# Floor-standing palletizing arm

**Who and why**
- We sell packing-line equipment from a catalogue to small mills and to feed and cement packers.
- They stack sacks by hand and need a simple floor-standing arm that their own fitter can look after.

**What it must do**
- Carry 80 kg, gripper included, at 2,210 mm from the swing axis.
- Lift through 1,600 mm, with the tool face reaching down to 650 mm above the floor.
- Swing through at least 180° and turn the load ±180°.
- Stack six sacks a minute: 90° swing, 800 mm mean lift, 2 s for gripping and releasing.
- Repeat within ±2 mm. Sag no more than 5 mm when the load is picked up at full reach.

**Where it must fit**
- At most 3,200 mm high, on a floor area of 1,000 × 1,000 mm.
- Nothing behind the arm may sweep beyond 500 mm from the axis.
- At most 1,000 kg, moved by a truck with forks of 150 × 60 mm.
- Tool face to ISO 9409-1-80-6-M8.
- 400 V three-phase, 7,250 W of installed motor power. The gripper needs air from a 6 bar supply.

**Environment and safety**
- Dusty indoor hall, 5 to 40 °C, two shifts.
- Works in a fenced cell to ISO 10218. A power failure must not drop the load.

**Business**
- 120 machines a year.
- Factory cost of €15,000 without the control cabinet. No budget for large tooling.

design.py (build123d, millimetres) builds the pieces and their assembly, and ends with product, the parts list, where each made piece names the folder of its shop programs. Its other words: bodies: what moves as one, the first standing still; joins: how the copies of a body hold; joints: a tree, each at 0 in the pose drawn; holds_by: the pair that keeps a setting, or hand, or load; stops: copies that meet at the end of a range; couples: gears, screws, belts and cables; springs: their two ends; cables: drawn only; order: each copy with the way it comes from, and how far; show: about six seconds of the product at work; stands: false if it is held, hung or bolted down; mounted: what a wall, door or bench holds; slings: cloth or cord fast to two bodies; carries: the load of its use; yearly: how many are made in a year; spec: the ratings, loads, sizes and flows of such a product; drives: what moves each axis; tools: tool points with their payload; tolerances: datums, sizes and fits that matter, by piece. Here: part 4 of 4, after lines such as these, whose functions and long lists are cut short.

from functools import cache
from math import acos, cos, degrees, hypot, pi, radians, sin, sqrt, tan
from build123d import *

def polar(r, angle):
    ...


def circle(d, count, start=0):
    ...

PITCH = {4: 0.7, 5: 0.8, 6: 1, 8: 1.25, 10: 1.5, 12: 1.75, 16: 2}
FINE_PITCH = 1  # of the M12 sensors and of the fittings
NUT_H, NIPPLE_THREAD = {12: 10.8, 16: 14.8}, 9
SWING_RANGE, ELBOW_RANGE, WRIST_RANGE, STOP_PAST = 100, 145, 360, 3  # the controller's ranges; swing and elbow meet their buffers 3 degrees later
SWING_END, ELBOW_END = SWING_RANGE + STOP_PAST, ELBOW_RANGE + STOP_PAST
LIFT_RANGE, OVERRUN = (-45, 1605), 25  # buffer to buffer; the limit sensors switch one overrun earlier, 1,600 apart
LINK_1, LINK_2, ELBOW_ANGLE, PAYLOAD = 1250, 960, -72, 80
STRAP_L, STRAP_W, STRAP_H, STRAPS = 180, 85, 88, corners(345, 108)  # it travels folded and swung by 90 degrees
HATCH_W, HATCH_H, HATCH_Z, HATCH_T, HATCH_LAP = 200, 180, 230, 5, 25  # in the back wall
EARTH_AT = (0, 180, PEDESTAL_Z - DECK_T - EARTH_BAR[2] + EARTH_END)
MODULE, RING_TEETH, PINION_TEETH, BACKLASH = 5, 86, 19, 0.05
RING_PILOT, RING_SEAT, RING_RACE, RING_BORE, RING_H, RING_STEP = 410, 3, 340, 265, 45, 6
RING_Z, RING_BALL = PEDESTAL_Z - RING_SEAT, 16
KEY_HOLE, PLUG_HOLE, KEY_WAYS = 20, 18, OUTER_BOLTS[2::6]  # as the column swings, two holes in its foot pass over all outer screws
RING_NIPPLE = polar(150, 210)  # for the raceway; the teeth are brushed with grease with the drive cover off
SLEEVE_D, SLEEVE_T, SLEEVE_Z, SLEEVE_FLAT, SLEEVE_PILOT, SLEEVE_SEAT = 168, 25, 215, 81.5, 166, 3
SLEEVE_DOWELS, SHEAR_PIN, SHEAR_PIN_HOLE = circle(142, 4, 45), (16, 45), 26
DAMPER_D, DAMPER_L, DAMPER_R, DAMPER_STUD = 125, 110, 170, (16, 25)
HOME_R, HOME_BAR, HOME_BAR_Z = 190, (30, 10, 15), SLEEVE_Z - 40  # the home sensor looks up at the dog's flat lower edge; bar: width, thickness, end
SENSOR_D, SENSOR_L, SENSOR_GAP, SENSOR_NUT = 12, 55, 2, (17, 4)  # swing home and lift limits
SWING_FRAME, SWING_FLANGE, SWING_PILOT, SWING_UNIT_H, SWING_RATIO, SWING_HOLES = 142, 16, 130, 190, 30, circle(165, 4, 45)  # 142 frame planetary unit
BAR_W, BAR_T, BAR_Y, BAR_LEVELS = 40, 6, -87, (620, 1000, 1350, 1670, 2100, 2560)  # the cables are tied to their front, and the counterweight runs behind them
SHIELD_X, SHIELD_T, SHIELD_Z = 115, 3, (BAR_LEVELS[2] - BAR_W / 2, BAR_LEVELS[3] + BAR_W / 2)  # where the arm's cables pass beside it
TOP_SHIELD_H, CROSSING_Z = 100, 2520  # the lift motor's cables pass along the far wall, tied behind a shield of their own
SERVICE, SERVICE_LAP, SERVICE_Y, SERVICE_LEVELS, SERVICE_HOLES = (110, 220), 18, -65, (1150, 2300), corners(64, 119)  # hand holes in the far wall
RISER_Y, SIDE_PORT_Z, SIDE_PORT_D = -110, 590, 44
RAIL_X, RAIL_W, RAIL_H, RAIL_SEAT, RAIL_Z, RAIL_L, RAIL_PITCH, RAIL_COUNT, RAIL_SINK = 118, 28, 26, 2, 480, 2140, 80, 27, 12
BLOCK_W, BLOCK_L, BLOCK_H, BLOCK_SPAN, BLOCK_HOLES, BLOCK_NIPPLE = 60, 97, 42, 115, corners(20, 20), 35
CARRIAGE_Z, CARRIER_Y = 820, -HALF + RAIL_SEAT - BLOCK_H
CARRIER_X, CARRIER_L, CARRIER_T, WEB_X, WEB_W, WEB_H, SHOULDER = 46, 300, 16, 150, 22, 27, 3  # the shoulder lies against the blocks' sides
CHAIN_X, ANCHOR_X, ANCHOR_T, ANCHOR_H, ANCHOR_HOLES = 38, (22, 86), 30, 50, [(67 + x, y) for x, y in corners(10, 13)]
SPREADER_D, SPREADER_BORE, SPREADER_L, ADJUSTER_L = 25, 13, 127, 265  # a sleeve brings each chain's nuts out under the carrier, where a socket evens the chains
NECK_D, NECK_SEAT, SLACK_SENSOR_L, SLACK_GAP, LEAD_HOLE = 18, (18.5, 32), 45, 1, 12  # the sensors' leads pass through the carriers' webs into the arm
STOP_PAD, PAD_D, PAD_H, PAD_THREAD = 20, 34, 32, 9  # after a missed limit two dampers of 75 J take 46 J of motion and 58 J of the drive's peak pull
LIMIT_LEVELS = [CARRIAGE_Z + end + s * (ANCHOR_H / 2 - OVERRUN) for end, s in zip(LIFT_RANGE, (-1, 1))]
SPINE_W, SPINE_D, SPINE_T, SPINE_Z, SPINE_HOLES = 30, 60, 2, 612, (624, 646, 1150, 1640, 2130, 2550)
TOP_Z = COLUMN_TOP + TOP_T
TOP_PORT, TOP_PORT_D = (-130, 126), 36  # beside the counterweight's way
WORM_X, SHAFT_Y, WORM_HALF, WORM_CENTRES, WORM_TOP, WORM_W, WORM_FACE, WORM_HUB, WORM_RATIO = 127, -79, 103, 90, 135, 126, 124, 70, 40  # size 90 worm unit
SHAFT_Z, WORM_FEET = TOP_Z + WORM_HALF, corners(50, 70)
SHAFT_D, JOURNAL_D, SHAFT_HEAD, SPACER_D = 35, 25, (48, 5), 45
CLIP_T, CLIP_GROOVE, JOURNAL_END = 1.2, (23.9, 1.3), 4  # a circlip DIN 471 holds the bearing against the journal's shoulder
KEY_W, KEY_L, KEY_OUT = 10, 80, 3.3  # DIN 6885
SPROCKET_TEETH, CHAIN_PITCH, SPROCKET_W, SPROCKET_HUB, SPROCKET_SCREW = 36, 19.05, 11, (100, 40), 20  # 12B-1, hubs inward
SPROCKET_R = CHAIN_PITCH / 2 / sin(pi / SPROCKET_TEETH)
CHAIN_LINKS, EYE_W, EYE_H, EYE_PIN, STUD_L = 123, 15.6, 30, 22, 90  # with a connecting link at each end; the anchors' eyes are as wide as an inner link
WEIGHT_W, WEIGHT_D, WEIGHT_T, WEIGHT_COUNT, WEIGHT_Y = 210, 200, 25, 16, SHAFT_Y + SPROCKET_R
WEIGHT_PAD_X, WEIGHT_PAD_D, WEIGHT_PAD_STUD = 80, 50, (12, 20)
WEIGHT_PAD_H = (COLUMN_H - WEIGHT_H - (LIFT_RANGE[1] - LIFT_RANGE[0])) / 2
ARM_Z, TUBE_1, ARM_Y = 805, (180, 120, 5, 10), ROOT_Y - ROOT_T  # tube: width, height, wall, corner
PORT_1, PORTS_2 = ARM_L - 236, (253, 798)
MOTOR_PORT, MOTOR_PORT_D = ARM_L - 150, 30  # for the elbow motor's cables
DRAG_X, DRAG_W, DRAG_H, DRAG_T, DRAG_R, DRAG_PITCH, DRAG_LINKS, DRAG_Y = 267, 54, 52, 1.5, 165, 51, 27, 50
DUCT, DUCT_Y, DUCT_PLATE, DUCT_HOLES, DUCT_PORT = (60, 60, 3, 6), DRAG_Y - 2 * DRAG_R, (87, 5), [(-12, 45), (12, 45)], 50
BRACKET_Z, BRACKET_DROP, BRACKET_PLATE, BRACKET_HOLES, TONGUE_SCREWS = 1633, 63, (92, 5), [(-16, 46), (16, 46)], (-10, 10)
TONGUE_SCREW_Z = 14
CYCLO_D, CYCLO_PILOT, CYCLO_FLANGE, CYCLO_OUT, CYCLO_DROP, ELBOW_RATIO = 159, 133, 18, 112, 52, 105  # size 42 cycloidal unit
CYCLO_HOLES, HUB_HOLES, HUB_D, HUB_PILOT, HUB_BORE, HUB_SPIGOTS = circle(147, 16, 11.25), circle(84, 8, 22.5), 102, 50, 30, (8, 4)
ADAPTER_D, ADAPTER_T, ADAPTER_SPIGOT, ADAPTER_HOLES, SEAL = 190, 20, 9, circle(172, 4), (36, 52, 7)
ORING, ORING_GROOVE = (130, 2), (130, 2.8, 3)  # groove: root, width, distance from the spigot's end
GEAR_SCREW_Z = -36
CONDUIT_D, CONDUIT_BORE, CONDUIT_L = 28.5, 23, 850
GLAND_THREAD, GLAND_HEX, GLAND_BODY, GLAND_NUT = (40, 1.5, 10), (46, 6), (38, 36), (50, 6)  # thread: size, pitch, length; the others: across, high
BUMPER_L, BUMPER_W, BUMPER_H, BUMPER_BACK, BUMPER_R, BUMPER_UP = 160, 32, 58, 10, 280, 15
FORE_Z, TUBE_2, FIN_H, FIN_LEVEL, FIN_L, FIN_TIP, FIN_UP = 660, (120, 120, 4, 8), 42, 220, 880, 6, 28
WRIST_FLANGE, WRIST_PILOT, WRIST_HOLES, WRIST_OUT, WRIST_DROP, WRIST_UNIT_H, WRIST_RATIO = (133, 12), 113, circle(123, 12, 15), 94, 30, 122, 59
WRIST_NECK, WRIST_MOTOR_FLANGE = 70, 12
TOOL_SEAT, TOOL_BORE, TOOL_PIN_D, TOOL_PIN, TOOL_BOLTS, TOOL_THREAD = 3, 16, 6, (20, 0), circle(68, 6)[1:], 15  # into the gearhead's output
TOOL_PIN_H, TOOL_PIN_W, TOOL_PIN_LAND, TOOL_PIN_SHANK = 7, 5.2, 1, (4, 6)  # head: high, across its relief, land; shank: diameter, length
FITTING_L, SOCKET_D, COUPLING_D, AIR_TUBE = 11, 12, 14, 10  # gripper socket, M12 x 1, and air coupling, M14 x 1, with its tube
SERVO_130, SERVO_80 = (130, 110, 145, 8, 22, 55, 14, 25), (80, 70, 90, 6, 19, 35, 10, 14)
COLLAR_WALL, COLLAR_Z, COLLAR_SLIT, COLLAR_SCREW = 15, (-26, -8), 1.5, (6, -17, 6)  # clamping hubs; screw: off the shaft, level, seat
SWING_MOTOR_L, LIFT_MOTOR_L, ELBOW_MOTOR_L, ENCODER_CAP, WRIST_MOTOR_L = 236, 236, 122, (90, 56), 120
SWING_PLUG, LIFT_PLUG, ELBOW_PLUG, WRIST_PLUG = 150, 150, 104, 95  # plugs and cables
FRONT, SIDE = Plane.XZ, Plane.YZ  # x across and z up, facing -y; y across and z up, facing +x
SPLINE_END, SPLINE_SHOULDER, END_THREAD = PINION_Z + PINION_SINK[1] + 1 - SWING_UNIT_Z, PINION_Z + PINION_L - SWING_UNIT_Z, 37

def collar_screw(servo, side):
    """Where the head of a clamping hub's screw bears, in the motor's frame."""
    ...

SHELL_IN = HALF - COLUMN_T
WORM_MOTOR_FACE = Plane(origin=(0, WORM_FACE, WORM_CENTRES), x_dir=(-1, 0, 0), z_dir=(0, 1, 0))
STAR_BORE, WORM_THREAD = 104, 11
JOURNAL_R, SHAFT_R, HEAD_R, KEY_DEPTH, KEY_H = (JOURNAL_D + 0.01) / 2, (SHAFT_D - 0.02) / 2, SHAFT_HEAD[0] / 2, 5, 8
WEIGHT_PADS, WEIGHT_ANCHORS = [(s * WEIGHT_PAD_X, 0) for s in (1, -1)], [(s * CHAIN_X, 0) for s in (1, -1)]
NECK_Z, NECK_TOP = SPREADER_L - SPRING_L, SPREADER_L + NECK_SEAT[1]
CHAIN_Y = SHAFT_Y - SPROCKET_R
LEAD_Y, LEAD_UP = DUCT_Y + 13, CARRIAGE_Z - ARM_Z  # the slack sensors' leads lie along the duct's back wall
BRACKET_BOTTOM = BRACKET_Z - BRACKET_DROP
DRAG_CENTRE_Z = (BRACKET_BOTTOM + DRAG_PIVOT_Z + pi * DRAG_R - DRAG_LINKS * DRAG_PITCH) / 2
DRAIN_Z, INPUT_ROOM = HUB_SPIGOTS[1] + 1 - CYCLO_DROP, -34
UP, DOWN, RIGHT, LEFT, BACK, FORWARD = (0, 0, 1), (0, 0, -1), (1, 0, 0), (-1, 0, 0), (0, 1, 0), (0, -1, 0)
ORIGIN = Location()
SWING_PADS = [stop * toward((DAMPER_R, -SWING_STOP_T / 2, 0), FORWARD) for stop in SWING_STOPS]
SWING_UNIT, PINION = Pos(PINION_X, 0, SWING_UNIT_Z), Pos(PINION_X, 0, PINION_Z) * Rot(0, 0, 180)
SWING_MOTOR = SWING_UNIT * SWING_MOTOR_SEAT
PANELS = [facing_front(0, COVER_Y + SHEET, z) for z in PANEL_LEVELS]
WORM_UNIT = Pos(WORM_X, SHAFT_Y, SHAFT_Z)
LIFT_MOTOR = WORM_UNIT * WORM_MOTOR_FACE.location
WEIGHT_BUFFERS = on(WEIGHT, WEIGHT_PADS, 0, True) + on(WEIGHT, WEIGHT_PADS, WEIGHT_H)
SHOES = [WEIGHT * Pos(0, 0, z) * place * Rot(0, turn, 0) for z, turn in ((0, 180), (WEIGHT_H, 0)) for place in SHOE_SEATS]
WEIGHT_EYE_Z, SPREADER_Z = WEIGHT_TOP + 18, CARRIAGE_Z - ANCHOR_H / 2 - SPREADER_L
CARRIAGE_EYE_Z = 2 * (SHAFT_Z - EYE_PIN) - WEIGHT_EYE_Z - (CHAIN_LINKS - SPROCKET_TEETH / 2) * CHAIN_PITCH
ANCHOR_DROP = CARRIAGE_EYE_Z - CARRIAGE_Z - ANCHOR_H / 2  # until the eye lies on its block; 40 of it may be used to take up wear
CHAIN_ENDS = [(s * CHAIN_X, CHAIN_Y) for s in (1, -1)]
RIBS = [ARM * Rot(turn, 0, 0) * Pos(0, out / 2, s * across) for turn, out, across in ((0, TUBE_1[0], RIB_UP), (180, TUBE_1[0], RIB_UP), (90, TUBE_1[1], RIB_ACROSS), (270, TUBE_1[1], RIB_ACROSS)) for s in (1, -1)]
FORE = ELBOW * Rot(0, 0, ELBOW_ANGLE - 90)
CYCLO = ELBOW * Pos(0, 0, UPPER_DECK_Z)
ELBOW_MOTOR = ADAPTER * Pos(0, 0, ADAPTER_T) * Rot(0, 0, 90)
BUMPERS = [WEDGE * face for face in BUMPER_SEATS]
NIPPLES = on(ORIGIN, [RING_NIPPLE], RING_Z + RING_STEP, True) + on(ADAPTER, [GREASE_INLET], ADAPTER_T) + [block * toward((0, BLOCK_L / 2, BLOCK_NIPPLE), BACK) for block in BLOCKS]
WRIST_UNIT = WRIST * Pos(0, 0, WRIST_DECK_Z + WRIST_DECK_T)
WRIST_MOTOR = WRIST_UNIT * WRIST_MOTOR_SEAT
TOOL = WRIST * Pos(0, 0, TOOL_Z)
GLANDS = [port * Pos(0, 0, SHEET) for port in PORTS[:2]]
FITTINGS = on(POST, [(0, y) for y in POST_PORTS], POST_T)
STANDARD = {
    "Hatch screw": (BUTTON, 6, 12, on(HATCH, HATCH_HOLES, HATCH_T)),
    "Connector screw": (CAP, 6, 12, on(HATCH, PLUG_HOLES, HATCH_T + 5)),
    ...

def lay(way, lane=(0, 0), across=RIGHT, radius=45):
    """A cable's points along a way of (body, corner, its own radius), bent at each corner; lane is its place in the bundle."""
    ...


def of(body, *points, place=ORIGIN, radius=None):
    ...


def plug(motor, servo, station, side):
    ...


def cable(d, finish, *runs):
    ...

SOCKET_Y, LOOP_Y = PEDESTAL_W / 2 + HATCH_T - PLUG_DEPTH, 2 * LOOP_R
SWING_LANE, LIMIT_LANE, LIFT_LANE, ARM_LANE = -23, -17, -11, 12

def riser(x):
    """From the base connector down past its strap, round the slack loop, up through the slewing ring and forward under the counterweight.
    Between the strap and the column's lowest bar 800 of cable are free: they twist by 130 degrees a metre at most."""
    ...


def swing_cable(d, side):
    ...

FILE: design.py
def lift_cable(d, side):
    """Up in front of the bars, along the far wall behind the top shield, and out through the top plate's corner: it never crosses the counterweight's way."""
    end, (x, y) = plug(LIFT_MOTOR, SERVO_130, LIFT_PLUG, side), TOP_PORT
    way = riser(LIFT_LANE) + of("column", (LIFT_LANE, RISER_Y, CROSSING_Z), (x, RISER_Y, CROSSING_Z), (x, y, CROSSING_Z), (x, y, TOP_Z + 5))
    out, rise, level = x - 7 * side, end.X - 55 - 10 * side, TOP_Z + 60 + 7 * side
    above = of("column", (out, y, TOP_Z + 5), (out, y, level), (rise, end.Y, level), (rise, end.Y, end.Z), tuple(end))
    return cable(d, "black rubber", lay(way, (0, -7 * side)), lay(above, radius=38)[1:])


def limit_cable(z, side):
    y = CARRIER_Y + ANCHOR_T + SENSOR_GAP + SENSOR_L
    return cable(4, "black rubber", lay(riser(LIMIT_LANE) + of("column", (LIMIT_LANE, RISER_Y, z - 90)), (2.5 * side, 15)), lay(of("column", (-CHAIN_X, y + 16, z - 20), (-CHAIN_X, y + 16, z), (-CHAIN_X, y, z)), radius=13))


GAP_X, DRAG_LOW = (SHIELD_X + SHIELD_T + SHELL_IN) / 2, DRAG_CENTRE_Z - DRAG_R


def to_duct(lane, *on_from_there):
    """Up the column, out through the bracket, round the drag chain and into the duct."""
    inside = of("column", (ARM_LANE, RISER_Y, 1150), (GAP_X, RISER_Y, 1250), (GAP_X, RISER_Y, 1420), (GAP_X, DRAG_Y, 1530), (GAP_X, DRAG_Y, BRACKET_Z), (DRAG_X, DRAG_Y, BRACKET_Z), (DRAG_X, DRAG_Y, BRACKET_BOTTOM))
    bight = of("column", (DRAG_X, DRAG_Y, DRAG_CENTRE_Z + 4), (DRAG_X, DRAG_Y, DRAG_LOW)) + of("carriage", (DRAG_X, DUCT_Y, DRAG_LOW), (DRAG_X, DUCT_Y, DRAG_CENTRE_Z + 4))
    duct = of("carriage", (DRAG_X, DUCT_Y, ARM_Z - 50), (DRAG_X, DUCT_Y, ARM_Z), *on_from_there)
    return lay(riser(ARM_LANE) + inside, lane) + lay(bight, lane, LEFT, DRAG_R)[1:-1] + lay(duct, lane, LEFT)[1:]


def to_arm(lane):
    return to_duct(lane, (0, DUCT_Y, ARM_Z), (0, -800, ARM_Z))


def slack_cable(side):
    """Out of the duct or the first link, through root flange and web, and along the carrier's back to its sensor."""
    y, z, end = CARRIER_Y + 5, CARRIAGE_Z, CHAIN_X + NECK_D / 2 + SLACK_GAP + SLACK_SENSOR_L
    start = WEB_X + 25 if side > 0 else -TUBE_1[0] / 4
    way = of("carriage", (start, LEAD_Y, z), (side * WEB_X, LEAD_Y, z), (side * WEB_X, y, z), (side * (end + 22), y, z))
    return cable(4, "black rubber", to_duct((-LEAD_UP if side > 0 else -5.5, DUCT_Y - LEAD_Y), (WEB_X + 45 if side > 0 else 30, DUCT_Y, ARM_Z)),
                 lay(way, radius=13), [("carriage", (side * end, CHAIN_Y, z), (-side, 0, 0))])


def elbow_cable(d, side):
    end, x, y = plug(ELBOW_MOTOR, SERVO_130, ELBOW_PLUG, side), -5.5 * side, ARM_Y - MOTOR_PORT
    return cable(d, "black rubber", to_arm((11, x)), lay(of("carriage", (x, y + 60, ARM_Z - 11), (x, y, ARM_Z - 11), (x, y, ARM_Z + 75), (end.X, y, end.Z), tuple(end)), radius=36))


ARCH_ENDS = [(place * Pos(0, 0, GLAND_BODY[1])).position for place in GLANDS]
ARCH_R = hypot(*tuple(ARCH_ENDS[1] - ARCH_ENDS[0])[:2]) / 2
ARCH_TOP = (CONDUIT_L - pi * ARCH_R + ARCH_ENDS[0].Z + ARCH_ENDS[1].Z) / 2 + ARCH_R
ARCH = [(body, Vector(p.X, p.Y, ARCH_TOP), ARCH_R) for body, p in zip(("carriage", "forearm"), ARCH_ENDS)]


def conduit():
    first, last = [(body, (place * Pos(0, 0, GLAND_HEX[1] + 1)).position, None) for body, place in zip(("carriage", "forearm"), GLANDS)]
    return cable(CONDUIT_D, "light grey plastic", lay([first, *ARCH, last]))


def to_wrist(u, v):
    """Along the first link, over the elbow in the conduit, and along the second link."""
    y = ARM_Y - PORT_1
    way = of("carriage", (0, y + 80, ARM_Z + 5.5), (0, y, ARM_Z + 5.5)) + ARCH + of("forearm", (PORTS_2[0], 0, FORE_Z), (PORTS_2[1], 0, FORE_Z), (PORTS_2[1], 0, FORE_Z + 68), place=FORE)
    return to_arm((-5.5 - 5.5 * u, 5.5 * v)) + lay(way, (4.3 * v, 4.3 * u), radius=40)


def wrist_cable(d, finish, lane, end, way):
    return cable(d, finish, to_wrist(*lane), [("forearm", end - way * 12, way), ("forearm", end, way)])


def lift_chain(x):
    """Roller chain ISO 606 12B-1, 123 links with its two connecting links, 29 kN breaking load, 2.7 kg. It runs from the carriage over
    the sprocket to the counterweight, and is drawn along its pitch line"""
    link = EYE_PIN + CHAIN_PITCH + 8
    return cable(16, "blackened steel", [
        ("carriage", (x, CHAIN_Y, CARRIAGE_EYE_Z + link), UP), ("column", (x, CHAIN_Y, SHAFT_Z), UP), ("sprockets", (x, SHAFT_Y, SHAFT_Z + SPROCKET_R), BACK),
        ("column", (x, WEIGHT_Y, SHAFT_Z), DOWN), ("counterweight", (x, WEIGHT_Y, WEIGHT_EYE_Z + link), DOWN)])


ALONG_FORE, ACROSS_FORE = Vector(*polar(1, ELBOW_ANGLE - 90)), Vector(*polar(1, ELBOW_ANGLE - 180))
TAB_ENDS = [(place * Pos(0, 0, -FITTING_L)).position for place in FITTINGS]

# Supply, all from the cabinet through the base connector. The robot works inside a fence, whose gate stays locked until all axes stand.
# A stop button or a request at the gate gives a category 1 stop: the drives brake on a ramp, and after 0.7 s the safety relay takes their
# torque off and drops all four brakes. These close by springs, so they also stop the loaded arm when the supply fails: from full speed
# the swing within 50 degrees (2,170 Nm) and the elbow within 35 (840 Nm). Each drive has its breaker, and limits its motor's current.
#   400 V drive 1, 3 kW, 6 A, 14 A peak    swing motor: power 4 x 2.5 and brake 2 x 0.75 (d 12), absolute encoder 5 V and thermistor (d 7)
#   400 V drive 2, 2 kW, 5 A, 11 A peak    lift motor: power 4 x 1.5 and brake 2 x 0.75 (d 12), absolute encoder 5 V and thermistor (d 7)
#   400 V drive 3, 1.5 kW, 3.5 A, 9 A peak    elbow motor: power 4 x 1.5 and brake 2 x 0.5 (d 10), absolute encoder 5 V and thermistor (d 7)
#   400 V drive 4, 750 W, 2 A, 5.5 A peak    wrist motor: power 4 x 0.75 and brake 2 x 0.34 (d 8), absolute encoder 5 V and thermistor (d 7)
#   24 V, 5 A through the safety relay    the drives' brake outputs 1 to 4: 0.9, 0.9, 0.7 and 0.5 A
#   24 V, 5 A    controller inputs 1 to 3: swing home and both lift limits (d 4); gripper valves and switches, M12 socket (d 6)
#   24 V    safety relay inputs 1 and 2: both slack-chain sensors (d 4), closed while their chain is taut. If one opens, drive 2 stops at peak torque,
#           20 mm later in all, and its brake drops; the lift may then only creep upward until both are closed again
#   air, 6 bar, 400 l/min    gripper coupling, polyurethane tube 10 x 6.5
#   earth    4 mm2 from the connector to the pedestal's earth bar, and a core in each power cable
# The cables are robot grade, for 180 degrees of twist a metre and a moving bend of 7 diameters. They run in a braided sleeve, tied at the strap, the bars,
# the top shield and the carriers; the wrist's four part at plugs under the cable plates on both sides of the elbow. Sleeve, ties and those plugs aren't drawn
CABLES = [
    swing_cable(12, 1), swing_cable(7, -1), lift_cable(12, 1), lift_cable(7, -1), elbow_cable(10, 1), elbow_cable(7, -1),
    wrist_cable(8, "black rubber", (-1, 1), plug(WRIST_MOTOR, SERVO_80, WRIST_PLUG, -1), ALONG_FORE),
    wrist_cable(7, "black rubber", (1, 1), plug(WRIST_MOTOR, SERVO_80, WRIST_PLUG, 1), ALONG_FORE),
    wrist_cable(6, "grey rubber", (-1, -1), TAB_ENDS[0], ACROSS_FORE), wrist_cable(AIR_TUBE, "grey plastic", (1, -1), TAB_ENDS[1], ACROSS_FORE), conduit(),
    slack_cable(1), slack_cable(-1),
    limit_cable(LIMIT_LEVELS[0], 1), limit_cable(LIMIT_LEVELS[1], -1),
    cable(4, "black rubber", lay(of("base", (-54, SOCKET_Y, HATCH_Z), (-54, LOOP_Y, HATCH_Z), (-54, LOOP_Y, 60), (-54, -100, 60), (0, -HOME_R, 60), (0, -HOME_R, SLEEVE_Z - SENSOR_GAP - SENSOR_L)))),
    cable(4, "green rubber", lay(of("base", (52, SOCKET_Y, HATCH_Z + 20), (52, EARTH_AT[1] + 3, HATCH_Z + 20), (52, EARTH_AT[1] + 3, EARTH_AT[2]), (EARTH_AT[0] + 5, EARTH_AT[1] + 3, EARTH_AT[2])), radius=15)),
    lift_chain(CHAIN_X), lift_chain(-CHAIN_X),
]


# ---------------------------------------------------------------- product

STEEL, WHITE, GREY, OCHRE, BLACK, ZINC = "mild steel S235", "#f1f0ea paint", "#3d3d3d paint", "#b0851f paint", "#1c1c1c paint", "zinc steel"
SHEET_STEEL = "steel DC01"
MADE = {
    (STEEL, GREY): ["Floor plate", "Pedestal front", "Pedestal back", "Pedestal top", "Fork strap", "Sensor bar", "Earth bar", "Connector plate", "Cable strap", "Cover spine"],
    ("structural steel S355", GREY): ["Swing stop", "Stop sleeve", "Stop dog"],
    (STEEL, WHITE): ["Turntable", "Column foot", "Column right", "Column left", "Column face", "Top land", "Cable bar", "Cable shield", "Top shield", "Weight rail", "Lifting lug", "Top plate", "Chain guide", "Root flange", "First link tube",
                     "First link rib", "Chain duct", "Duct flange", "Upper drum", "Upper deck", "Lower drum", "Lower deck", "Second link tube", "Second link rib", "Wrist drum", "Wrist deck", "Elbow stop", "Elbow dog"],
    (STEEL, BLACK): ["Bracket plate", "Bracket arm", "Bracket leg", "Weight plate", "Weight end plate"],
    (STEEL, ZINC): ["Stop block", "Bearing stand", "Carrier", "Chain anchor", "Left chain anchor", "Anchor sleeve", "Cable tab"],
    (SHEET_STEEL, OCHRE): ["Ring guard", "Drive cover", "Drive cover lid", "Drive cover floor", "Guard band", "Guard outer side", "Guard inner side", "Carriage strip", "Carriage cheek"],
    (SHEET_STEEL, WHITE): ["Service cover"],
    (SHEET_STEEL, GREY): ["Cover panel", "Cover side", "Cable plate"],
    ("alloy steel 42CrMo4", "blackened steel"): ["Pinion"],
    ("steel C45", "steel"): ["Sprocket shaft"],
    ("spring steel", "steel"): ["Anchor spring"],
    ("steel C45", "blackened steel"): ["Elbow hub", "Tool flange", "Mesh ring", "Shaft spacer", "Bearing housing"],
    ("aluminium 6061-T6", "aluminium"): ["Elbow adapter"],
    ("acetal (POM)", "white plastic"): ["Weight shoe"],
}


def taps(m, points, z0, z1, place=ORIGIN):
    return [{"male": False, "d": m, "pitch": PITCH[m], "from": tuple((place * Pos(x, y, z0)).position), "to": tuple((place * Pos(x, y, z1)).position)} for x, y in points]


def stud(m, z0, z1, pitch=None):
    return [{"male": True, "d": m, "pitch": pitch or PITCH[m], "from": (0, 0, z0), "to": (0, 0, z1)}]


def collar_thread(servo, side):
    return taps(6, [(0, 0)], -COLLAR_SCREW[2] - COLLAR_SLIT / 2, -24, collar_screw(servo, side))


def bought(name, grams, finish="steel", material="steel", threads=()):
    return {"bought": name, "grams": grams, "finish": finish, "material": material, **({"threads": threads} if threads else {})}


def rubber(name, grams):
    return bought(name, grams, "black rubber", "rubber NBR")


def nut_thread(m, height, pitch):
    return [{"male": False, "d": m, "pitch": pitch, "from": (0, 0, 0), "to": (0, 0, height)}]


SENSING = "absolute encoder and thermistor as thermal protector"
SLEWING_RING = "four-point slewing ring bearing 440 x 265 x 45, outside teeth m5 z86 induction-hardened to 55 HRC, sealed"
SWING_GEARBOX, SWING_SERVO = "planetary gearbox 142 frame 30:1, 600 Nm, 12.5 kN radial, splined shaft", f"AC servo motor 130 frame 400 V 3 kW 9.55 Nm 3000 rpm with 24 V 16 Nm brake, {SENSING}"
WORM_GEARBOX, LIFT_SERVO = "worm gearbox size 90, 40:1, hollow output 35", f"AC servo motor 130 frame 400 V 2 kW 9.55 Nm 2000 rpm with 24 V 16 Nm brake, {SENSING}"
ELBOW_REDUCER, ELBOW_SERVO = "cycloidal reducer size 42, 105:1, 412 Nm, with main bearings and seal", f"AC servo motor 130 frame 400 V 1.5 kW 4.77 Nm 3000 rpm with 24 V 8 Nm brake, {SENSING}"
WRIST_GEARBOX, WRIST_SERVO = "cycloidal gearbox size 25 with motor flange, 59:1, 245 Nm, main bearings for 780 Nm of tilt, sealed", f"AC servo motor 80 frame 400 V 750 W 2.39 Nm 3000 rpm with 24 V 3.2 Nm brake, {SENSING}"
SHAFT_BEARING = "spherical roller bearing 22205, 25 x 52 x 18, shielded and greased"
GUIDE = f"linear guide size 30, rail {RAIL_L} long with two low blocks"
MOTOR_130_HOLES = circle(SERVO_130[2], 4, 45)
BOUGHT = {
    "Slewing ring gear": bought(SLEWING_RING, 15000),
    "Slewing ring race": bought(SLEWING_RING, 10600, threads=taps(6, [RING_NIPPLE], RING_STEP, RING_STEP + NIPPLE_THREAD)),
    "Swing gearbox": bought(SWING_GEARBOX, 11500, "#55585c paint", threads=taps(8, circle(SERVO_130[2], 4), SWING_UNIT_H, SWING_UNIT_H - 22)),
    "Swing gearbox output": bought(SWING_GEARBOX, 6500, threads=taps(16, [(0, 0)], SPLINE_END, SPLINE_END + END_THREAD)),
    "Swing gearbox input": bought(SWING_GEARBOX, 1000, threads=collar_thread(SERVO_130, -1)),
    "Swing motor": bought(SWING_SERVO, 11000, "#5c5a5a paint", "aluminium"),
    "Swing rotor": bought(SWING_SERVO, 3500),
    "Worm gearbox": bought(WORM_GEARBOX, 7500, "#2b282c paint", "aluminium", taps(10, WORM_FEET, -WORM_HALF, 20 - WORM_HALF) + taps(8, MOTOR_130_HOLES, 0, -WORM_THREAD, WORM_MOTOR_FACE.location)),
    "Worm gearbox cover": bought(WORM_GEARBOX, 200, "aluminium", "aluminium"),
    "Worm wheel": bought(WORM_GEARBOX, 4100),
    "Worm": bought(WORM_GEARBOX, 1200, threads=collar_thread(SERVO_130, 1)),
    "Lift motor": bought(LIFT_SERVO, 10000, "#5c5a5a paint", "aluminium"),
    "Lift rotor": bought(LIFT_SERVO, 3500),
    "Elbow reducer": bought(ELBOW_REDUCER, 2500, "blackened steel"),
    "Elbow reducer output": bought(ELBOW_REDUCER, 3800, threads=taps(10, HUB_HOLES, -CYCLO_DROP, 20 - CYCLO_DROP) + taps(10, [(0, 0)], DRAIN_Z, INPUT_ROOM)),
    "Elbow input gear": bought(ELBOW_REDUCER, 300, threads=taps(5, [(0, GEAR_SCREW_Z)], SERVO_130[4] / 2 + 2.8, SEAL[0] / 2, SIDE.location)),
    "Elbow motor": bought(ELBOW_SERVO, 7200, "#4a4848 paint", "aluminium"),
    "Elbow rotor": bought(ELBOW_SERVO, 1800),
    "Wrist gearbox": bought(WRIST_GEARBOX, 2500, "#8496a0 paint", threads=taps(6, circle(SERVO_80[2], 4, 45), WRIST_UNIT_H, WRIST_UNIT_H - WRIST_MOTOR_FLANGE)),
    "Wrist gearbox output": bought(WRIST_GEARBOX, 2800, threads=taps(8, TOOL_BOLTS, -WRIST_DROP, TOOL_THREAD - WRIST_DROP)),
    "Wrist gearbox input": bought(WRIST_GEARBOX, 400, threads=collar_thread(SERVO_80, 1)),
    "Wrist motor": bought(WRIST_SERVO, 2600, "#c9dcae paint", "aluminium"),
    "Wrist rotor": bought(WRIST_SERVO, 700),
    "Rail": bought(GUIDE, 9550),
    "Rail block": bought(GUIDE, 800, threads=taps(8, BLOCK_HOLES, BLOCK_H, BLOCK_H - 11) + taps(6, [(0, BLOCK_NIPPLE)], -BLOCK_L / 2, NIPPLE_THREAD - BLOCK_L / 2, FRONT.location)),
    "Sprocket": bought("sprocket 12B-1 z36, hardened teeth, bore 35 with keyway", 4400, threads=taps(8, [(0, SPROCKET_SCREW)], SHAFT_D / 2 + KEY_OUT, SPROCKET_HUB[0] / 2, SIDE.location)),
    "Shaft key": bought(f"parallel key DIN 6885 A {KEY_W} x {KEY_H} x {KEY_L}", 49),
    "Bearing outer ring": bought(SHAFT_BEARING, 70),
    "Bearing inner ring": bought(SHAFT_BEARING, 120),
    "Circlip": bought(f"circlip DIN 471 {JOURNAL_D} x {CLIP_T}", 2, "blackened steel", "spring steel") | {"flexible": True},
    "Sleeve dowel": bought(f"hardened dowel pin ISO 8734 {SHEAR_PIN[0]} m6 x {SHEAR_PIN[1]}", 70),
    "Tool dowel": bought(f"hardened diamond locating pin DIN 6321 C {TOOL_PIN_D} x {TOOL_PIN_H}", 1.6),
    "Anchor bolt": bought(f"chain anchor bolt M12 x {STUD_L} for 12B-1, with connecting link", 150, ZINC, threads=stud(12, 0, -STUD_L)),
    "Adjusting anchor": bought(f"chain anchor bolt M12 x {ADJUSTER_L} for 12B-1, with connecting link", 300, ZINC, threads=stud(12, 0, -ADJUSTER_L)),
    "Pinion washer": bought("heavy washer DIN 6340 17 x 45 x 6", 64, "blackened steel"),
    "Grease nipple": bought("grease nipple DIN 71412 A M6", 3, ZINC, threads=stud(6, 0, -5.5)),
    "Conduit fitting": bought("swivel fitting for corrugated conduit NW23, M40 x 1.5", 30, "black plastic", "PA6", stud(GLAND_THREAD[0], 0, -GLAND_THREAD[2], GLAND_THREAD[1])),
    "Conduit nut": bought("lock nut M40 x 1.5", 7, "black plastic", "PA6", nut_thread(GLAND_THREAD[0], GLAND_NUT[1], GLAND_THREAD[1])),
    "Drag chain": bought(f"drag chain 54 x 52 outside, R165, {DRAG_LINKS} links, end link with brass inserts", 1500, "#454443 plastic", "PA6",
                         taps(5, [(DRAG_R + y, BRACKET_BOTTOM + TONGUE_SCREW_Z - DRAG_CENTRE_Z) for y in TONGUE_SCREWS], DRAG_W / 2, DRAG_W / 2 - 7, SIDE.location)),
    "Base connector": bought("modular heavy-duty connector size 48B, 500 V 16 A, keyed, with signal and air modules", 900, "#8a8d90 paint", "aluminium"),
    "Proximity sensor": bought("inductive proximity sensor M12 x 1, 24 V PNP, 4 mm", 30, "chrome", "brass", stud(SENSOR_D, 0, -SENSOR_L, FINE_PITCH)),
    "Slack sensor": bought("inductive safety sensor M12 x 1, flush, 24 V PNP, 2 mm", 25, "chrome", "brass", stud(SENSOR_D, 0, -SLACK_SENSOR_L, FINE_PITCH)),
    "Sensor nut": bought("lock nut M12 x 1", 4, "chrome", "brass", nut_thread(SENSOR_D, SENSOR_NUT[1], FINE_PITCH)),
    "Swing buffer": bought(f"elastomer profile damper {DAMPER_D} x {DAMPER_L}, stroke 50, 3400 J, with M16 stud", 1050, "black plastic", "TPU", stud(DAMPER_STUD[0], 0, -DAMPER_STUD[1])),
    "Lift buffer": bought(f"elastomer profile damper {PAD_D} x {PAD_H}, stroke 14, 75 J, with M6 stud", 24, "black plastic", "TPU", stud(6, 0, -7)),
    "Weight buffer": bought(f"elastomer profile damper {WEIGHT_PAD_D} x {WEIGHT_PAD_H:g}, stroke 25, 130 J, with M12 stud", 95, "black plastic", "TPU", stud(WEIGHT_PAD_STUD[0], 0, -WEIGHT_PAD_STUD[1])),
    "Elbow buffer": bought(f"polyurethane block buffer {BUMPER_L} x {BUMPER_W} x {BUMPER_H} on a steel back, stroke 22, 570 J", 670, "white plastic", "TPU"),
    "Key hole plug": rubber("blind grommet 18 for 20 mm plate", 8),
    "Port grommet": rubber("grommet M40 for 2 mm sheet", 5),
    "Link grommet": rubber("grommet 30 for 5 mm plate", 5),
    "Lead grommet": rubber("grommet 12 for 5 mm plate", 1),
    "Duct grommet": rubber("grommet 12 for 3 mm plate", 1),
    "Side grommet": rubber("grommet 44 for 5 mm plate", 8),
    "Top grommet": rubber("grommet 36 for 20 mm plate", 12),
    "Blind grommet": rubber("blind grommet 30 for 20 mm plate", 20),
    "Shaft seal": rubber("radial shaft seal DIN 3760 36 x 52 x 7", 12),
    "Dust seal": rubber("axial lip seal 210 with V-ring lip", 75),
    "O-ring": {"bought": f"ORING {ORING[0]}x{ORING[1]}"},
    "Drum cap": bought("push-in tube cap 230 x 10, with sealing bead", 100, "white plastic", "TPE"),
    "Gripper socket": bought("M12 panel socket, 8 poles, 24 V 2 A", 12, "chrome", "brass", stud(SOCKET_D, 0, -FITTING_L, FINE_PITCH)),
    "Air coupling": bought(f"bulkhead push-on air coupling for {AIR_TUBE} mm tube", 20, "chrome", "brass", stud(COUPLING_D, 0, -FITTING_L, FINE_PITCH)),
}
PIECES = {name: {"folder": name.lower().replace(" ", "_"), "material": material, "finish": finish} for (material, finish), names in MADE.items() for name in names}
PIECES["Weight end plate"]["threads"] = taps(12, WEIGHT_ANCHORS + WEIGHT_PADS, 0, WEIGHT_T)
PIECES |= BOUGHT
for name, (kind, m, length, _) in STANDARD.items():
    PIECES[name] = {"bought": f"{kind} {'' if kind == 'ISO2338' else 'M'}{m}" + (f"x{length}" if length else "")}

COUNT = {name: len(part[3]) for name, part in STANDARD.items()} | {
    "Fork strap": len(STRAPS), "Swing stop": 2, "Service cover": len(SERVICE_LEVELS), "O-ring": 2, "Swing buffer": 2, "Proximity sensor": 3, "Sensor nut": 5, "Top land": 2, "Cable bar": len(BAR_LEVELS), "Lifting lug": 2, "Rail": 2, "Rail block": 4, "Stop block": 4, "Lift buffer": 4,
    "Cover side": 2, "Shaft key": 2, "Sprocket": 2, "Weight rail": 2, "Weight end plate": 2, "Weight plate": WEIGHT_COUNT - 2, "Weight shoe": len(SHOES), "Weight buffer": len(WEIGHT_BUFFERS), "Anchor bolt": 2, "Carrier": 2,
    "Carriage cheek": 2, "First link rib": len(RIBS), "Cable plate": 3, "Conduit fitting": 2, "Conduit nut": 2, "Second link rib": 4, "Sleeve dowel": len(SLEEVE_DOWELS),
    "Cover panel": len(PANELS), "Key hole plug": len(KEY_WAYS), "Grease nipple": len(NIPPLES), "Adjusting anchor": 2, "Anchor sleeve": 2, "Anchor spring": 2, "Slack sensor": 2, "Elbow buffer": 2, "Elbow dog": 2}


def copies(*names):
    """All copies of these pieces; a name with a number is one copy."""
    return [copy for name in names for copy in ([name] if name[0] == "@" or name[-1].isdigit() else [f"{name}-{k + 1}" for k in range(COUNT.get(name, 1))])]


def joined(how, piece, *others):
    return [[a, b, how] for a in copies(piece) for b in copies(*others)]


def paired(how, piece, others):
    return [[a, b, how] for a, b in zip(copies(piece), copies(*others))]


def put(way, travel, *names):
    return {"put": copies(*names), "from": [round(v, 4) for v in way], "travel": travel}


def first(*names):
    return {"put": copies(*names)}


def group(name, *steps):
    return {"group": name, "steps": list(steps)}


def driven(name, only=None, past=22):
    """Standard parts go in along their own axes; one step for each direction."""
    *_, length, places = STANDARD[name]
    ways = {}
    for k, place in enumerate(places):
        if only is None or k in only:
            ways.setdefault(tuple(round(v, 4) + 0.0 for v in Plane(place).z_dir), []).append(f"{name}-{k + 1}")
    return [put(way, length + past, *names) for way, names in ways.items()]


def along_axis(name, places, travel, *numbers):
    """These copies of a piece go in along their own z."""
    return [put(tuple(Plane(places[k - 1]).z_dir), travel, f"{name}-{k}") for k in numbers]


BODIES = {
    "base": copies("Floor plate"),
    "column": copies(
        "Slewing ring race", "Turntable", "Turntable screw", "Stop sleeve", "Stop dog", "Sleeve screw", "Sleeve dowel", "Grease nipple-1", "Mesh ring", "Swing gearbox", "Swing gearbox screw", "Swing motor", "Swing motor screw", "Ring guard", "Ring guard screw", "Drive cover",
        "Drive cover lid", "Drive cover floor", "Drive cover screw", "Column foot", "Foot dowel", "Foot screw", "Column right", "Column left", "Column face", "Top land", "Cable bar", "Cable shield", "Lifting lug", "Side grommet",
        "Top shield", "Service cover", "Service cover screw", "Key hole plug", "Stop block dowel", "Bearing housing", "Housing washer", "Housing screw",
        "Rail", "Rail screw", "Stop block", "Stop block screw", "Lift buffer", "Proximity sensor-2", "Proximity sensor-3", "Sensor nut-2", "Sensor nut-3", "Cover panel", "Cover spine", "Spine screw", "Panel screw",
        "Cover side", "Cover side screw", "Top plate", "Top dowel", "Top plate screw", "Top grommet", "Blind grommet", "Worm gearbox", "Worm gearbox cover", "Worm gearbox screw", "Lift motor",
        "Lift motor screw", "Bearing stand", "Bearing stand screw", "Bearing outer ring", "Guard band", "Guard outer side", "Guard inner side", "Sprocket guard screw", "Weight rail", "Bracket plate",
        "Bracket arm", "Bracket leg", "Bracket screw", "Chain guide", "Guide screw", "Drag chain", "Fixed end screw"),
    "pinion": copies("Pinion", "Pinion washer", "Pinion screw", "Swing gearbox output"),
    "swing rotor": copies("Swing rotor", "Swing gearbox input", "Collar screw-1"),
    "sprockets": copies("Sprocket shaft", "Shaft key", "Shaft spacer", "Sprocket", "Sprocket set screw", "Worm wheel", "Bearing inner ring", "Circlip"),
    "lift rotor": copies("Lift rotor", "Worm", "Collar screw-2"),
    "counterweight": copies("Weight end plate", "Weight plate", "Weight shoe", "Shoe washer", "Shoe screw", "Weight buffer", "Tie rod", "Tie washer", "Tie nut", "Anchor bolt", "Weight lock nut"),
    "carriage": copies(
        "Carrier", "Rail block", "Block screw", "Chain anchor", "Left chain anchor", "Anchor screw", "Slack sensor", "Sensor nut-4", "Sensor nut-5", "Root flange", "Root dowel", "Root screw", "Carriage strip", "Strip screw",
        "Carriage cheek", "Cheek screw", "First link tube", "First link rib", "Chain duct", "Duct flange", "Moving end screw", "Cable plate-1", "First plate screw", "Upper drum",
        "Upper deck", "Elbow reducer", "Reducer screw", "Elbow adapter", "Adapter screw", "Shaft seal", "O-ring", "Elbow motor", "Elbow motor screw",
        "Conduit fitting-1", "Conduit nut-1", "Link grommet", "Lead grommet", "Duct grommet", "Elbow stop", "Elbow buffer", "Elbow buffer screw", "Grease way plug", *copies("Grease nipple")[1:]),
    "right anchor": copies("Adjusting anchor-1", "Anchor sleeve-1", "Anchor spring-1", "Anchor nut-1", "Anchor nut-3"),
    "left anchor": copies("Adjusting anchor-2", "Anchor sleeve-2", "Anchor spring-2", "Anchor nut-2", "Anchor nut-4"),
    "elbow rotor": copies("Elbow rotor", "Elbow input gear", "Input gear set screw"),
    "forearm": copies(
        "Second link tube", "Second link rib", "Elbow reducer output", "Elbow hub", "Hub screw", "Lower drum", "Lower deck", "Dust seal", "Drum cap", "Cable plate-2", "Cable plate-3", "Port grommet",
        "Second plate screw", "Wrist drum", "Wrist deck", "Wrist gearbox", "Wrist gearbox screw", "Wrist motor", "Wrist motor screw", "Cable tab", "Tab screw", "Gripper socket", "Air coupling",
        "Elbow dog", "Conduit fitting-2", "Conduit nut-2", "Drain plug"),
    "wrist rotor": copies("Wrist rotor", "Wrist gearbox input", "Collar screw-3"),
    "tool": copies("Tool flange", "Tool flange screw", "Tool dowel", "Wrist gearbox output"),
}

# Welds are MAG fillets, butt seams between the halves of column and pedestal, and TIG on the 2 mm covers.
# The swing's dog and stops are welded through, the counterweight's back rail in stitches, the wrist's deck from below.
# Rail, ring, reducer and flange faces are cut after welding; the column is welded on a fixture to its faced foot.
JOINS = [
    *joined("weld", "Floor plate", "Pedestal front", "Pedestal back", "Fork strap"), *joined("weld", "Pedestal top", "Pedestal front", "Pedestal back", "Swing stop", "Earth bar"), *joined("weld", "Pedestal front", "Pedestal back", "Sensor bar"),
    *joined("weld", "Pedestal back", "Swing stop"), *joined("weld", "Stop sleeve", "Stop dog"), *joined("weld", "Connector plate", "Cable strap"),
    *joined("weld", "Column right", "Column left", "Column foot", "Column face", "Top land-1", "Cable bar", "Cable shield", "Lifting lug-1"), *joined("weld", "Cable shield", "Cable bar-3", "Cable bar-4"),
    *joined("weld", "Column left", "Column foot", "Column face", "Top land-2", "Cable bar", "Lifting lug-2"), *joined("weld", "Column face", "Column foot"),
    *joined("weld", "Weight rail-1", "Cable bar"), *joined("weld", "Weight rail-2", "Column left"), *joined("weld", "Weight rail", "Column foot"), *joined("weld", "Top shield", "Column left", "Cable bar-6"),
    *joined("weld", "Drive cover", "Drive cover lid", "Drive cover floor"), *joined("weld", "Guard band", "Guard outer side", "Guard inner side"),
    *joined("weld", "First link tube", "Root flange", "First link rib", "Upper drum", "Chain duct", "Elbow stop"), *joined("weld", "Root flange", "First link rib"), *joined("weld", "Upper drum", "Upper deck"),
    *joined("weld", "Chain duct", "Duct flange"), *joined("weld", "Bracket arm", "Bracket plate", "Bracket leg"),
    *joined("weld", "Second link tube", "Lower drum", "Second link rib", "Wrist drum", "Elbow dog"), *joined("weld", "Lower drum", "Lower deck", "Second link rib"), *joined("weld", "Wrist drum", "Wrist deck"),
    *paired("weld", "Elbow dog", ["Second link rib-3", "Second link rib-1"]),
    *joined("press", "Turntable", "Foot dowel", "Sleeve dowel"), *paired("press", "Top dowel", ["Top land"]), *joined("press", "Carrier-1", "Root dowel"), *joined("press", "Column face", "Stop block dowel"),
    *joined("press", "Tool flange", "Tool dowel"),
    *joined("press", "Bearing inner ring", "Sprocket shaft"), *joined("snap", "Circlip", "Sprocket shaft"), *joined("press", "Shaft seal", "Elbow adapter"),
    *joined("clamp", "Swing gearbox input", "Swing rotor"), *joined("clamp", "Wrist gearbox input", "Wrist rotor"), *joined("clamp", "Worm", "Lift rotor"),  # the units' clamping hubs
    *joined("press", "Lower drum", "Dust seal", "Drum cap"),
]

ALONG, NEAR = tuple(ALONG_FORE), tuple(-ACROSS_FORE)
# The counterweight and the carriers are propped until the chains are hung: each is linked to its adjusting anchor in the open, above the carriers, before that
# drops into its block. The cables are drawn in before the covers go on, and the conduit is clicked into its fittings last. These steps aren't listed
ORDER = [
    first("Floor plate"), put(UP, 50, "Pedestal front"), put(BACK, 30, "Sensor bar"), put(UP, 400, "Pedestal back"), put(UP, 50, "Fork strap"),
    group("deck", first("Pedestal top"), put(DOWN, 30, "Swing stop"), put(DOWN, 30, "Earth bar")), put(UP, 200, "@deck"), *driven("Earth screw", past=60),
    *along_axis("Swing buffer", SWING_PADS, 40, 1, 2), put(UP, 70, "Proximity sensor-1"), put(DOWN, 40, "Sensor nut-1"),
    group("stop arm", first("Stop sleeve"), put(FORWARD, 30, "Stop dog")),
    group("turntable", first("Turntable"), *driven("Foot dowel"), put(DOWN, 60, "Slewing ring gear", "Slewing ring race"), *driven("Turntable screw"),
          *along_axis("Grease nipple", NIPPLES, 20, 1), put(DOWN, 60, "@stop arm"), *driven("Sleeve screw"), put(UP, 60, "Sleeve dowel")),  # the screws are tightened once the dowels are in
    {"put": ["@turntable"], "path": [[0, 0, 5], [0, 68, 0], [0, 0, 220]]},  # lowered off centre until the dog is under the deck
    *driven("Ring gear screw", past=50), put(UP, 30, "Mesh ring"),
    group("swing drive", first("Swing gearbox", "Swing gearbox output", "Swing gearbox input"), put(DOWN, 60, "Pinion"), put(DOWN, 30, "Pinion washer"), *driven("Pinion screw")),
    put(UP, 90, "@swing drive"), *driven("Swing gearbox screw", past=SWING_UNIT_H),
    group("hatch", first("Connector plate"), put(FORWARD, 30, "Cable strap"), put(BACK, 50, "Base connector"), *driven("Connector screw")), put(BACK, 80, "@hatch"), *driven("Hatch screw"),
    put(UP, 300, "Ring guard"), *driven("Ring guard screw"),
    group("column", first("Column right"), put(LEFT, 50, "Column left"), put(FORWARD, 330, "Cable shield", "Top shield", "Weight rail-2"),
          group("ladder", first("Weight rail-1"), put(FORWARD, 20, "Cable bar")), put(FORWARD, 130, "@ladder"), put(UP, 40, "Top land"), put(RIGHT, 30, "Lifting lug-1"), put(LEFT, 30, "Lifting lug-2"), put(FORWARD, 30, "Column face"), put(DOWN, 30, "Column foot")),
    put(UP, 250, "@column"), *driven("Foot screw"), put(LEFT, 20, "Side grommet"), put(UP, 40, "Key hole plug"),
    put(UP, 80, "Swing motor", "Swing rotor"), *driven("Swing motor screw", past=SWING_MOTOR_L), *driven("Collar screw", (0,), 70),
    put(FORWARD, 80, "Cover side"), *driven("Cover side screw"),
    put(FORWARD, 80, "Rail"), *driven("Rail screw", past=50), put(UP, 2000, "Rail block-1", "Rail block-3"), put(UP, 1800, "Rail block-2", "Rail block-4"), *along_axis("Grease nipple", NIPPLES, 20, 3, 4, 5, 6),
    put(FORWARD, 60, "Proximity sensor-2", "Proximity sensor-3"), put(FORWARD, 30, "Sensor nut-2", "Sensor nut-3"),
    put(FORWARD, 50, "Stop block"), *driven("Stop block screw"), *driven("Stop block dowel"), put(UP, 20, "Lift buffer-1", "Lift buffer-2"), put(DOWN, 20, "Lift buffer-3", "Lift buffer-4"),
    group("counterweight", first("Weight end plate-1"), *[put(UP, 30, plate) for plate in copies("Weight plate")], put(UP, 40, "Weight end plate-2"), *driven("Tie rod"), *driven("Tie washer"), *driven("Tie nut"),
          *along_axis("Weight shoe", SHOES, 30, 1, 2, 3, 4), *driven("Shoe washer"), *driven("Shoe screw"), *along_axis("Weight buffer", WEIGHT_BUFFERS, 30, 1, 2, 3, 4),
          group("weight anchor 1", first("Anchor bolt-1"), put(DOWN, 100, "Weight lock nut-1")), put(UP, 90, "@weight anchor 1"),
          group("weight anchor 2", first("Anchor bolt-2"), put(DOWN, 100, "Weight lock nut-2")), put(UP, 90, "@weight anchor 2")),
    put(UP, 700, "@counterweight"),
    *[step for k, block, side in ((1, "Chain anchor", RIGHT), (2, "Left chain anchor", LEFT)) for step in (
        group(f"carrier {k}", first(f"Carrier-{k}"), put(BACK, 40, block), *driven("Anchor screw", range(4 * k - 4, 4 * k)), put(side, 50, f"Slack sensor-{k}"), put(side, 20, f"Sensor nut-{k + 3}")),
        put(FORWARD, 80, f"@carrier {k}"))],
    *driven("Block screw"), *driven("Root dowel"), *driven("Top dowel"),
    group("shaft", first("Sprocket shaft"), put(UP, 20, "Shaft key-2")),
    group("bearing", first("Bearing housing"), put(RIGHT, 30, "Bearing outer ring", "Bearing inner ring")),
    group("hoist", first("Worm gearbox", "Worm gearbox cover", "Worm wheel", "Worm"), put(RIGHT, 300, "@shaft"), put(LEFT, 150, "Shaft spacer"), put(UP, 20, "Shaft key-1"),
          put(LEFT, 150, "Sprocket-1"), put(LEFT, 80, "Sprocket-2"), *driven("Sprocket set screw"), put(LEFT, 30, "@bearing"), put(LEFT, 20, "Circlip")),
    group("head", first("Top plate"), put(UP, 40, "@hoist"), *driven("Worm gearbox screw"), put(LEFT, 30, "Bearing stand"), *driven("Bearing stand screw"), put(UP, 30, "Top grommet", "Blind grommet")),
    put(UP, 50, "@head"), *driven("Top plate screw"), *driven("Housing washer"), *driven("Housing screw"), put(BACK, 80, "Lift motor", "Lift rotor"), *driven("Lift motor screw"), *driven("Collar screw", (1,), 70),
    {"put": copies("Adjusting anchor"), "path": [[0, 0, 350], [0, -90, 0]]},
    *[step for k in (1, 2) for step in (group(f"sprung sleeve {k}", first(f"Anchor sleeve-{k}"), put(UP, 100, f"Anchor spring-{k}")), put(DOWN, 190, f"@sprung sleeve {k}"))],
    put(DOWN, 40, "Anchor nut-1", "Anchor nut-2"), put(DOWN, 30, "Anchor nut-3", "Anchor nut-4"),
    put(FORWARD, 90, "Cover spine"), *driven("Spine screw", past=SPINE_D), put(FORWARD, 30, "Cover panel-1"), put(FORWARD, 30, "Cover panel-2"), *driven("Panel screw"),
    group("sprocket guard", first("Guard band"), put(LEFT, 30, "Guard outer side"), put(RIGHT, 30, "Guard inner side")), put(UP, 260, "@sprocket guard"), *driven("Sprocket guard screw"),
    group("upper housing", first("Upper drum"), put(UP, 60, "Upper deck")), group("duct", first("Chain duct"), put(RIGHT, 20, "Duct flange")),
    group("first link", first("First link tube"), put(BACK, 30, "Root flange"), put(FORWARD, 60, "@upper housing"), put(RIGHT, 30, "@duct"), put(RIGHT, 80, "First link rib-1", "First link rib-2"),
          put(LEFT, 80, "First link rib-3", "First link rib-4"), put(UP, 80, "First link rib-5", "First link rib-6"), put(DOWN, 80, "First link rib-7", "First link rib-8"),
          put(DOWN, 30, "Elbow stop"), put(LEFT, 100, "Lead grommet"), {"put": copies("Duct grommet"), "path": [[0, 6, 0], [50, 0, 0], [0, 0, 100]]},
          put(UP, 60, "Carriage strip"), *driven("Strip screw")),
    put(FORWARD, 60, "@first link"), *driven("Root screw"), put(RIGHT, 20, "Carriage cheek-1"), put(LEFT, 20, "Carriage cheek-2"), *driven("Cheek screw"),
    *along_axis("Elbow buffer", BUMPERS, 80, 1, 2), *driven("Elbow buffer screw", past=BUMPER_H),
    group("reducer", first("Elbow reducer", "Elbow reducer output"), put(UP, 20, "O-ring-2"), *driven("Drain plug")), put(DOWN, 120, "@reducer"), *driven("Reducer screw"),
    group("adapter", first("Elbow adapter"), put(UP, 30, "Shaft seal"), put(DOWN, 20, "O-ring-1"), *driven("Grease way plug"), *along_axis("Grease nipple", NIPPLES, 20, 2)), put(UP, 50, "@adapter"), *driven("Adapter screw"),
    group("elbow drive", first("Elbow motor", "Elbow rotor"), put(DOWN, 70, "Elbow input gear"), *driven("Input gear set screw")), put(UP, 100, "@elbow drive"), *driven("Elbow motor screw"),
    group("lower housing", first("Lower drum"), put(UP, 60, "Lower deck")), group("wrist housing", first("Wrist drum"), put(DOWN, 50, "Wrist deck")),
    group("second link", first("Second link tube"), put(tuple(-ALONG_FORE), 40, "@lower housing"), put(ALONG, 60, "@wrist housing"), put(NEAR, 60, "Second link rib-1", "Second link rib-2"),
          put(tuple(ACROSS_FORE), 60, "Second link rib-3", "Second link rib-4"), put(UP, 30, "Elbow dog"),
          put(UP, 20, "Dust seal"), put(UP, 50, "Elbow hub")),
    put(DOWN, 60, "@second link"), *driven("Hub screw"),
    put(UP, 150, "Wrist gearbox", "Wrist gearbox output", "Wrist gearbox input"), *driven("Wrist gearbox screw"), put(UP, 60, "Wrist motor", "Wrist rotor"), *driven("Wrist motor screw"), *driven("Collar screw", (2,), 45),
    group("tool flange", first("Tool flange"), put(UP, 20, "Tool dowel")), put(DOWN, 30, "@tool flange"), *driven("Tool flange screw"),
    group("tab", first("Cable tab"), put(tuple(ACROSS_FORE), 20, "Gripper socket", "Air coupling")), put(tuple(ACROSS_FORE), 20, "@tab"), *driven("Tab screw"),
    group("bracket", first("Bracket arm"), put(DOWN, 30, "Bracket leg"), put(LEFT, 20, "Bracket plate")), put(RIGHT, 30, "@bracket"), *driven("Bracket screw"),
    put(DOWN, 35, "Drag chain"), *driven("Fixed end screw"), *driven("Moving end screw"), put(BACK, 150, "Chain guide"), *driven("Guide screw"),
    *[step for k in (1, 2) for step in (
        group(f"conduit seat {k}", first(f"Cable plate-{k}"), put(UP, 20, f"Conduit fitting-{k}"), put(DOWN, 20, f"Conduit nut-{k}")), put(UP, 20, f"@conduit seat {k}"))],
    put(UP, 20, "Cable plate-3"), *driven("First plate screw"), *driven("Second plate screw"), put(UP, 20, "Port grommet", "Link grommet"), put(DOWN, 30, "Drum cap"),
    put(LEFT, 20, "Service cover"), *driven("Service cover screw"),
    group("drive cover", first("Drive cover"), put(UP, 20, "Drive cover lid"), put(DOWN, 20, "Drive cover floor")), put(LEFT, 300, "@drive cover"), *driven("Drive cover screw"),
]


def hinge(name, on_body, moves, place, axis=UP, limits=None):
    return {"name": name, "type": "hinge", "on": on_body, "moves": moves, "at": tuple(place.position), "axis": axis, **({"range": limits} if limits else {})}


def unit(follows, drive, ratio, *between):
    return {"follows": follows, "drive": drive, "ratio": ratio, "between": copies(*between), "unit": True}


def stops(joint, ends, *pairs):
    return [{"joint": joint, "at": at, "between": list(pair)} for at, pair in zip(ends, pairs)]

ELBOW_ENDS = [-ELBOW_END - ELBOW_ANGLE, ELBOW_END - ELBOW_ANGLE]
ANCHOR_BODIES = ("right anchor", "left anchor")  # the chains' pull holds them up against their springs

product = {
    "name": "Four-axis column palletizer",
    "yearly": 120,
    "pieces": PIECES,
    "bodies": BODIES,
    "joins": JOINS,
    "joints": [
        hinge("swing", "base", "column", Pos(0, 0, RING_Z + RING_H / 2), limits=[-SWING_END, SWING_END]),
        hinge("pinion", "column", "pinion", SWING_UNIT),
        hinge("swing rotor", "column", "swing rotor", SWING_MOTOR),
        {"name": "lift", "type": "slide", "on": "column", "moves": "carriage", "at": (0, CARRIER_Y, CARRIAGE_Z), "axis": UP, "range": LIFT_RANGE},
        hinge("sprockets", "column", "sprockets", WORM_UNIT, RIGHT),
        hinge("lift rotor", "column", "lift rotor", LIFT_MOTOR, BACK),
        {"name": "counterweight", "type": "slide", "on": "column", "moves": "counterweight", "at": tuple(SHOES[2].position), "axis": DOWN, "range": LIFT_RANGE},
        *[{"name": body, "type": "slide", "on": "carriage", "moves": body, "at": (x, y, CARRIAGE_Z), "axis": DOWN, "range": (0, ANCHOR_DROP), "holds_by": "load"} for body, (x, y) in zip(ANCHOR_BODIES, CHAIN_ENDS)],
        hinge("elbow", "carriage", "forearm", CYCLO, limits=ELBOW_ENDS),
        hinge("elbow rotor", "carriage", "elbow rotor", ELBOW_MOTOR),
        hinge("wrist", "forearm", "tool", WRIST_UNIT, limits=[-WRIST_RANGE, WRIST_RANGE]),
        hinge("wrist rotor", "forearm", "wrist rotor", WRIST_MOTOR),
    ],
    "couples": [
        {"follows": "pinion", "drive": "swing", "ratio": RING_TEETH / PINION_TEETH, "between": copies("Pinion", "Slewing ring gear")},
        unit("swing rotor", "pinion", SWING_RATIO, "Swing gearbox input", "Swing gearbox output"),
        {"follows": "sprockets", "drive": "lift", "ratio": -360 / (SPROCKET_TEETH * CHAIN_PITCH), "cable": True},
        {"follows": "counterweight", "drive": "lift", "ratio": 1, "cable": True},  # it hangs on the same two chains
        unit("lift rotor", "sprockets", WORM_RATIO, "Worm", "Worm wheel"),
        unit("elbow rotor", "elbow", ELBOW_RATIO, "Elbow input gear", "Elbow reducer output"),
        unit("wrist rotor", "wrist", WRIST_RATIO, "Wrist gearbox input", "Wrist gearbox output"),
    ],
    "stops": [
        *stops("swing", (SWING_END, -SWING_END), ("Stop dog-1", "Swing buffer-1"), ("Stop dog-1", "Swing buffer-2")),
        *stops("lift", LIFT_RANGE, ("Chain anchor-1", "Lift buffer-1"), ("Chain anchor-1", "Lift buffer-3")),
        *stops("counterweight", LIFT_RANGE, ("Weight buffer-3", "Top plate-1"), ("Weight buffer-1", "Column foot-1")),
        *stops("right anchor", (0, ANCHOR_DROP), ("Anchor sleeve-1", "Chain anchor-1"), ("Adjusting anchor-1", "Chain anchor-1")),
        *stops("left anchor", (0, ANCHOR_DROP), ("Anchor sleeve-2", "Left chain anchor-1"), ("Adjusting anchor-2", "Left chain anchor-1")),
        *stops("elbow", ELBOW_ENDS, ("Elbow dog-1", "Elbow buffer-1"), ("Elbow dog-2", "Elbow buffer-2")),
    ],
    "springs": [{"copy": f"Anchor spring-{k + 1}", "from": ["carriage", (x, y, SPREADER_Z + SPREADER_L)], "to": [ANCHOR_BODIES[k], (x, y, SPREADER_Z + NECK_Z)]} for k, (x, y) in enumerate(CHAIN_ENDS)],
    "drives": [
        {"joint": "swing", "by": copies("Swing motor", "Swing rotor"), "rated": 1150, "peak": 2500, "speed": 130, "brake": True},  # 9.55 Nm x 135.8 x 0.9
        {"joint": "lift", "by": copies("Lift motor", "Lift rotor"), "rated": 2550, "peak": 5500, "speed": 480, "brake": True},  # 9.55 Nm x 40 x 0.73 / 109.3 mm
        {"joint": "elbow", "by": copies("Elbow motor", "Elbow rotor"), "rated": 400, "peak": 1000, "speed": 160, "brake": True},  # 4.77 Nm x 105 x 0.8
        {"joint": "wrist", "by": copies("Wrist motor", "Wrist rotor"), "rated": 110, "peak": 280, "speed": 296, "brake": True},  # 2.39 Nm x 59 x 0.8
    ],
    "tools": [{"on": "Tool flange-1", "at": tuple(TOOL.position), "payload_kg": PAYLOAD}],
    "carries": [{"on": ["Tool flange-1"], "newtons": round(PAYLOAD * 9.81)}],
    "slings": [["Drag chain-1", "column", "carriage"]],
    "cables": CABLES,
    "order": ORDER,
    "tolerances": {"together": [["Turntable", "Stop sleeve"]]},
    "show": [
        {"move": {"lift": -15}, "seconds": 0.5},
        {"move": {"lift": 815, "swing": 70, "elbow": 130, "wrist": -120}, "seconds": 2.8},
        {"move": {"lift": 715}, "seconds": 0.6},
        {"move": {"lift": 775}, "seconds": 0.5},
        {"move": {"lift": 0, "swing": 0, "elbow": 0, "wrist": 0}, "seconds": 2.5},
    ],
    "stands": False,
    "mounted": ["Floor plate-1"],
    "spec": {"grams": 870000, "volts": 400, "watts": 7250, "mates": [["Tool flange-1", "PCD 80"]]},
}
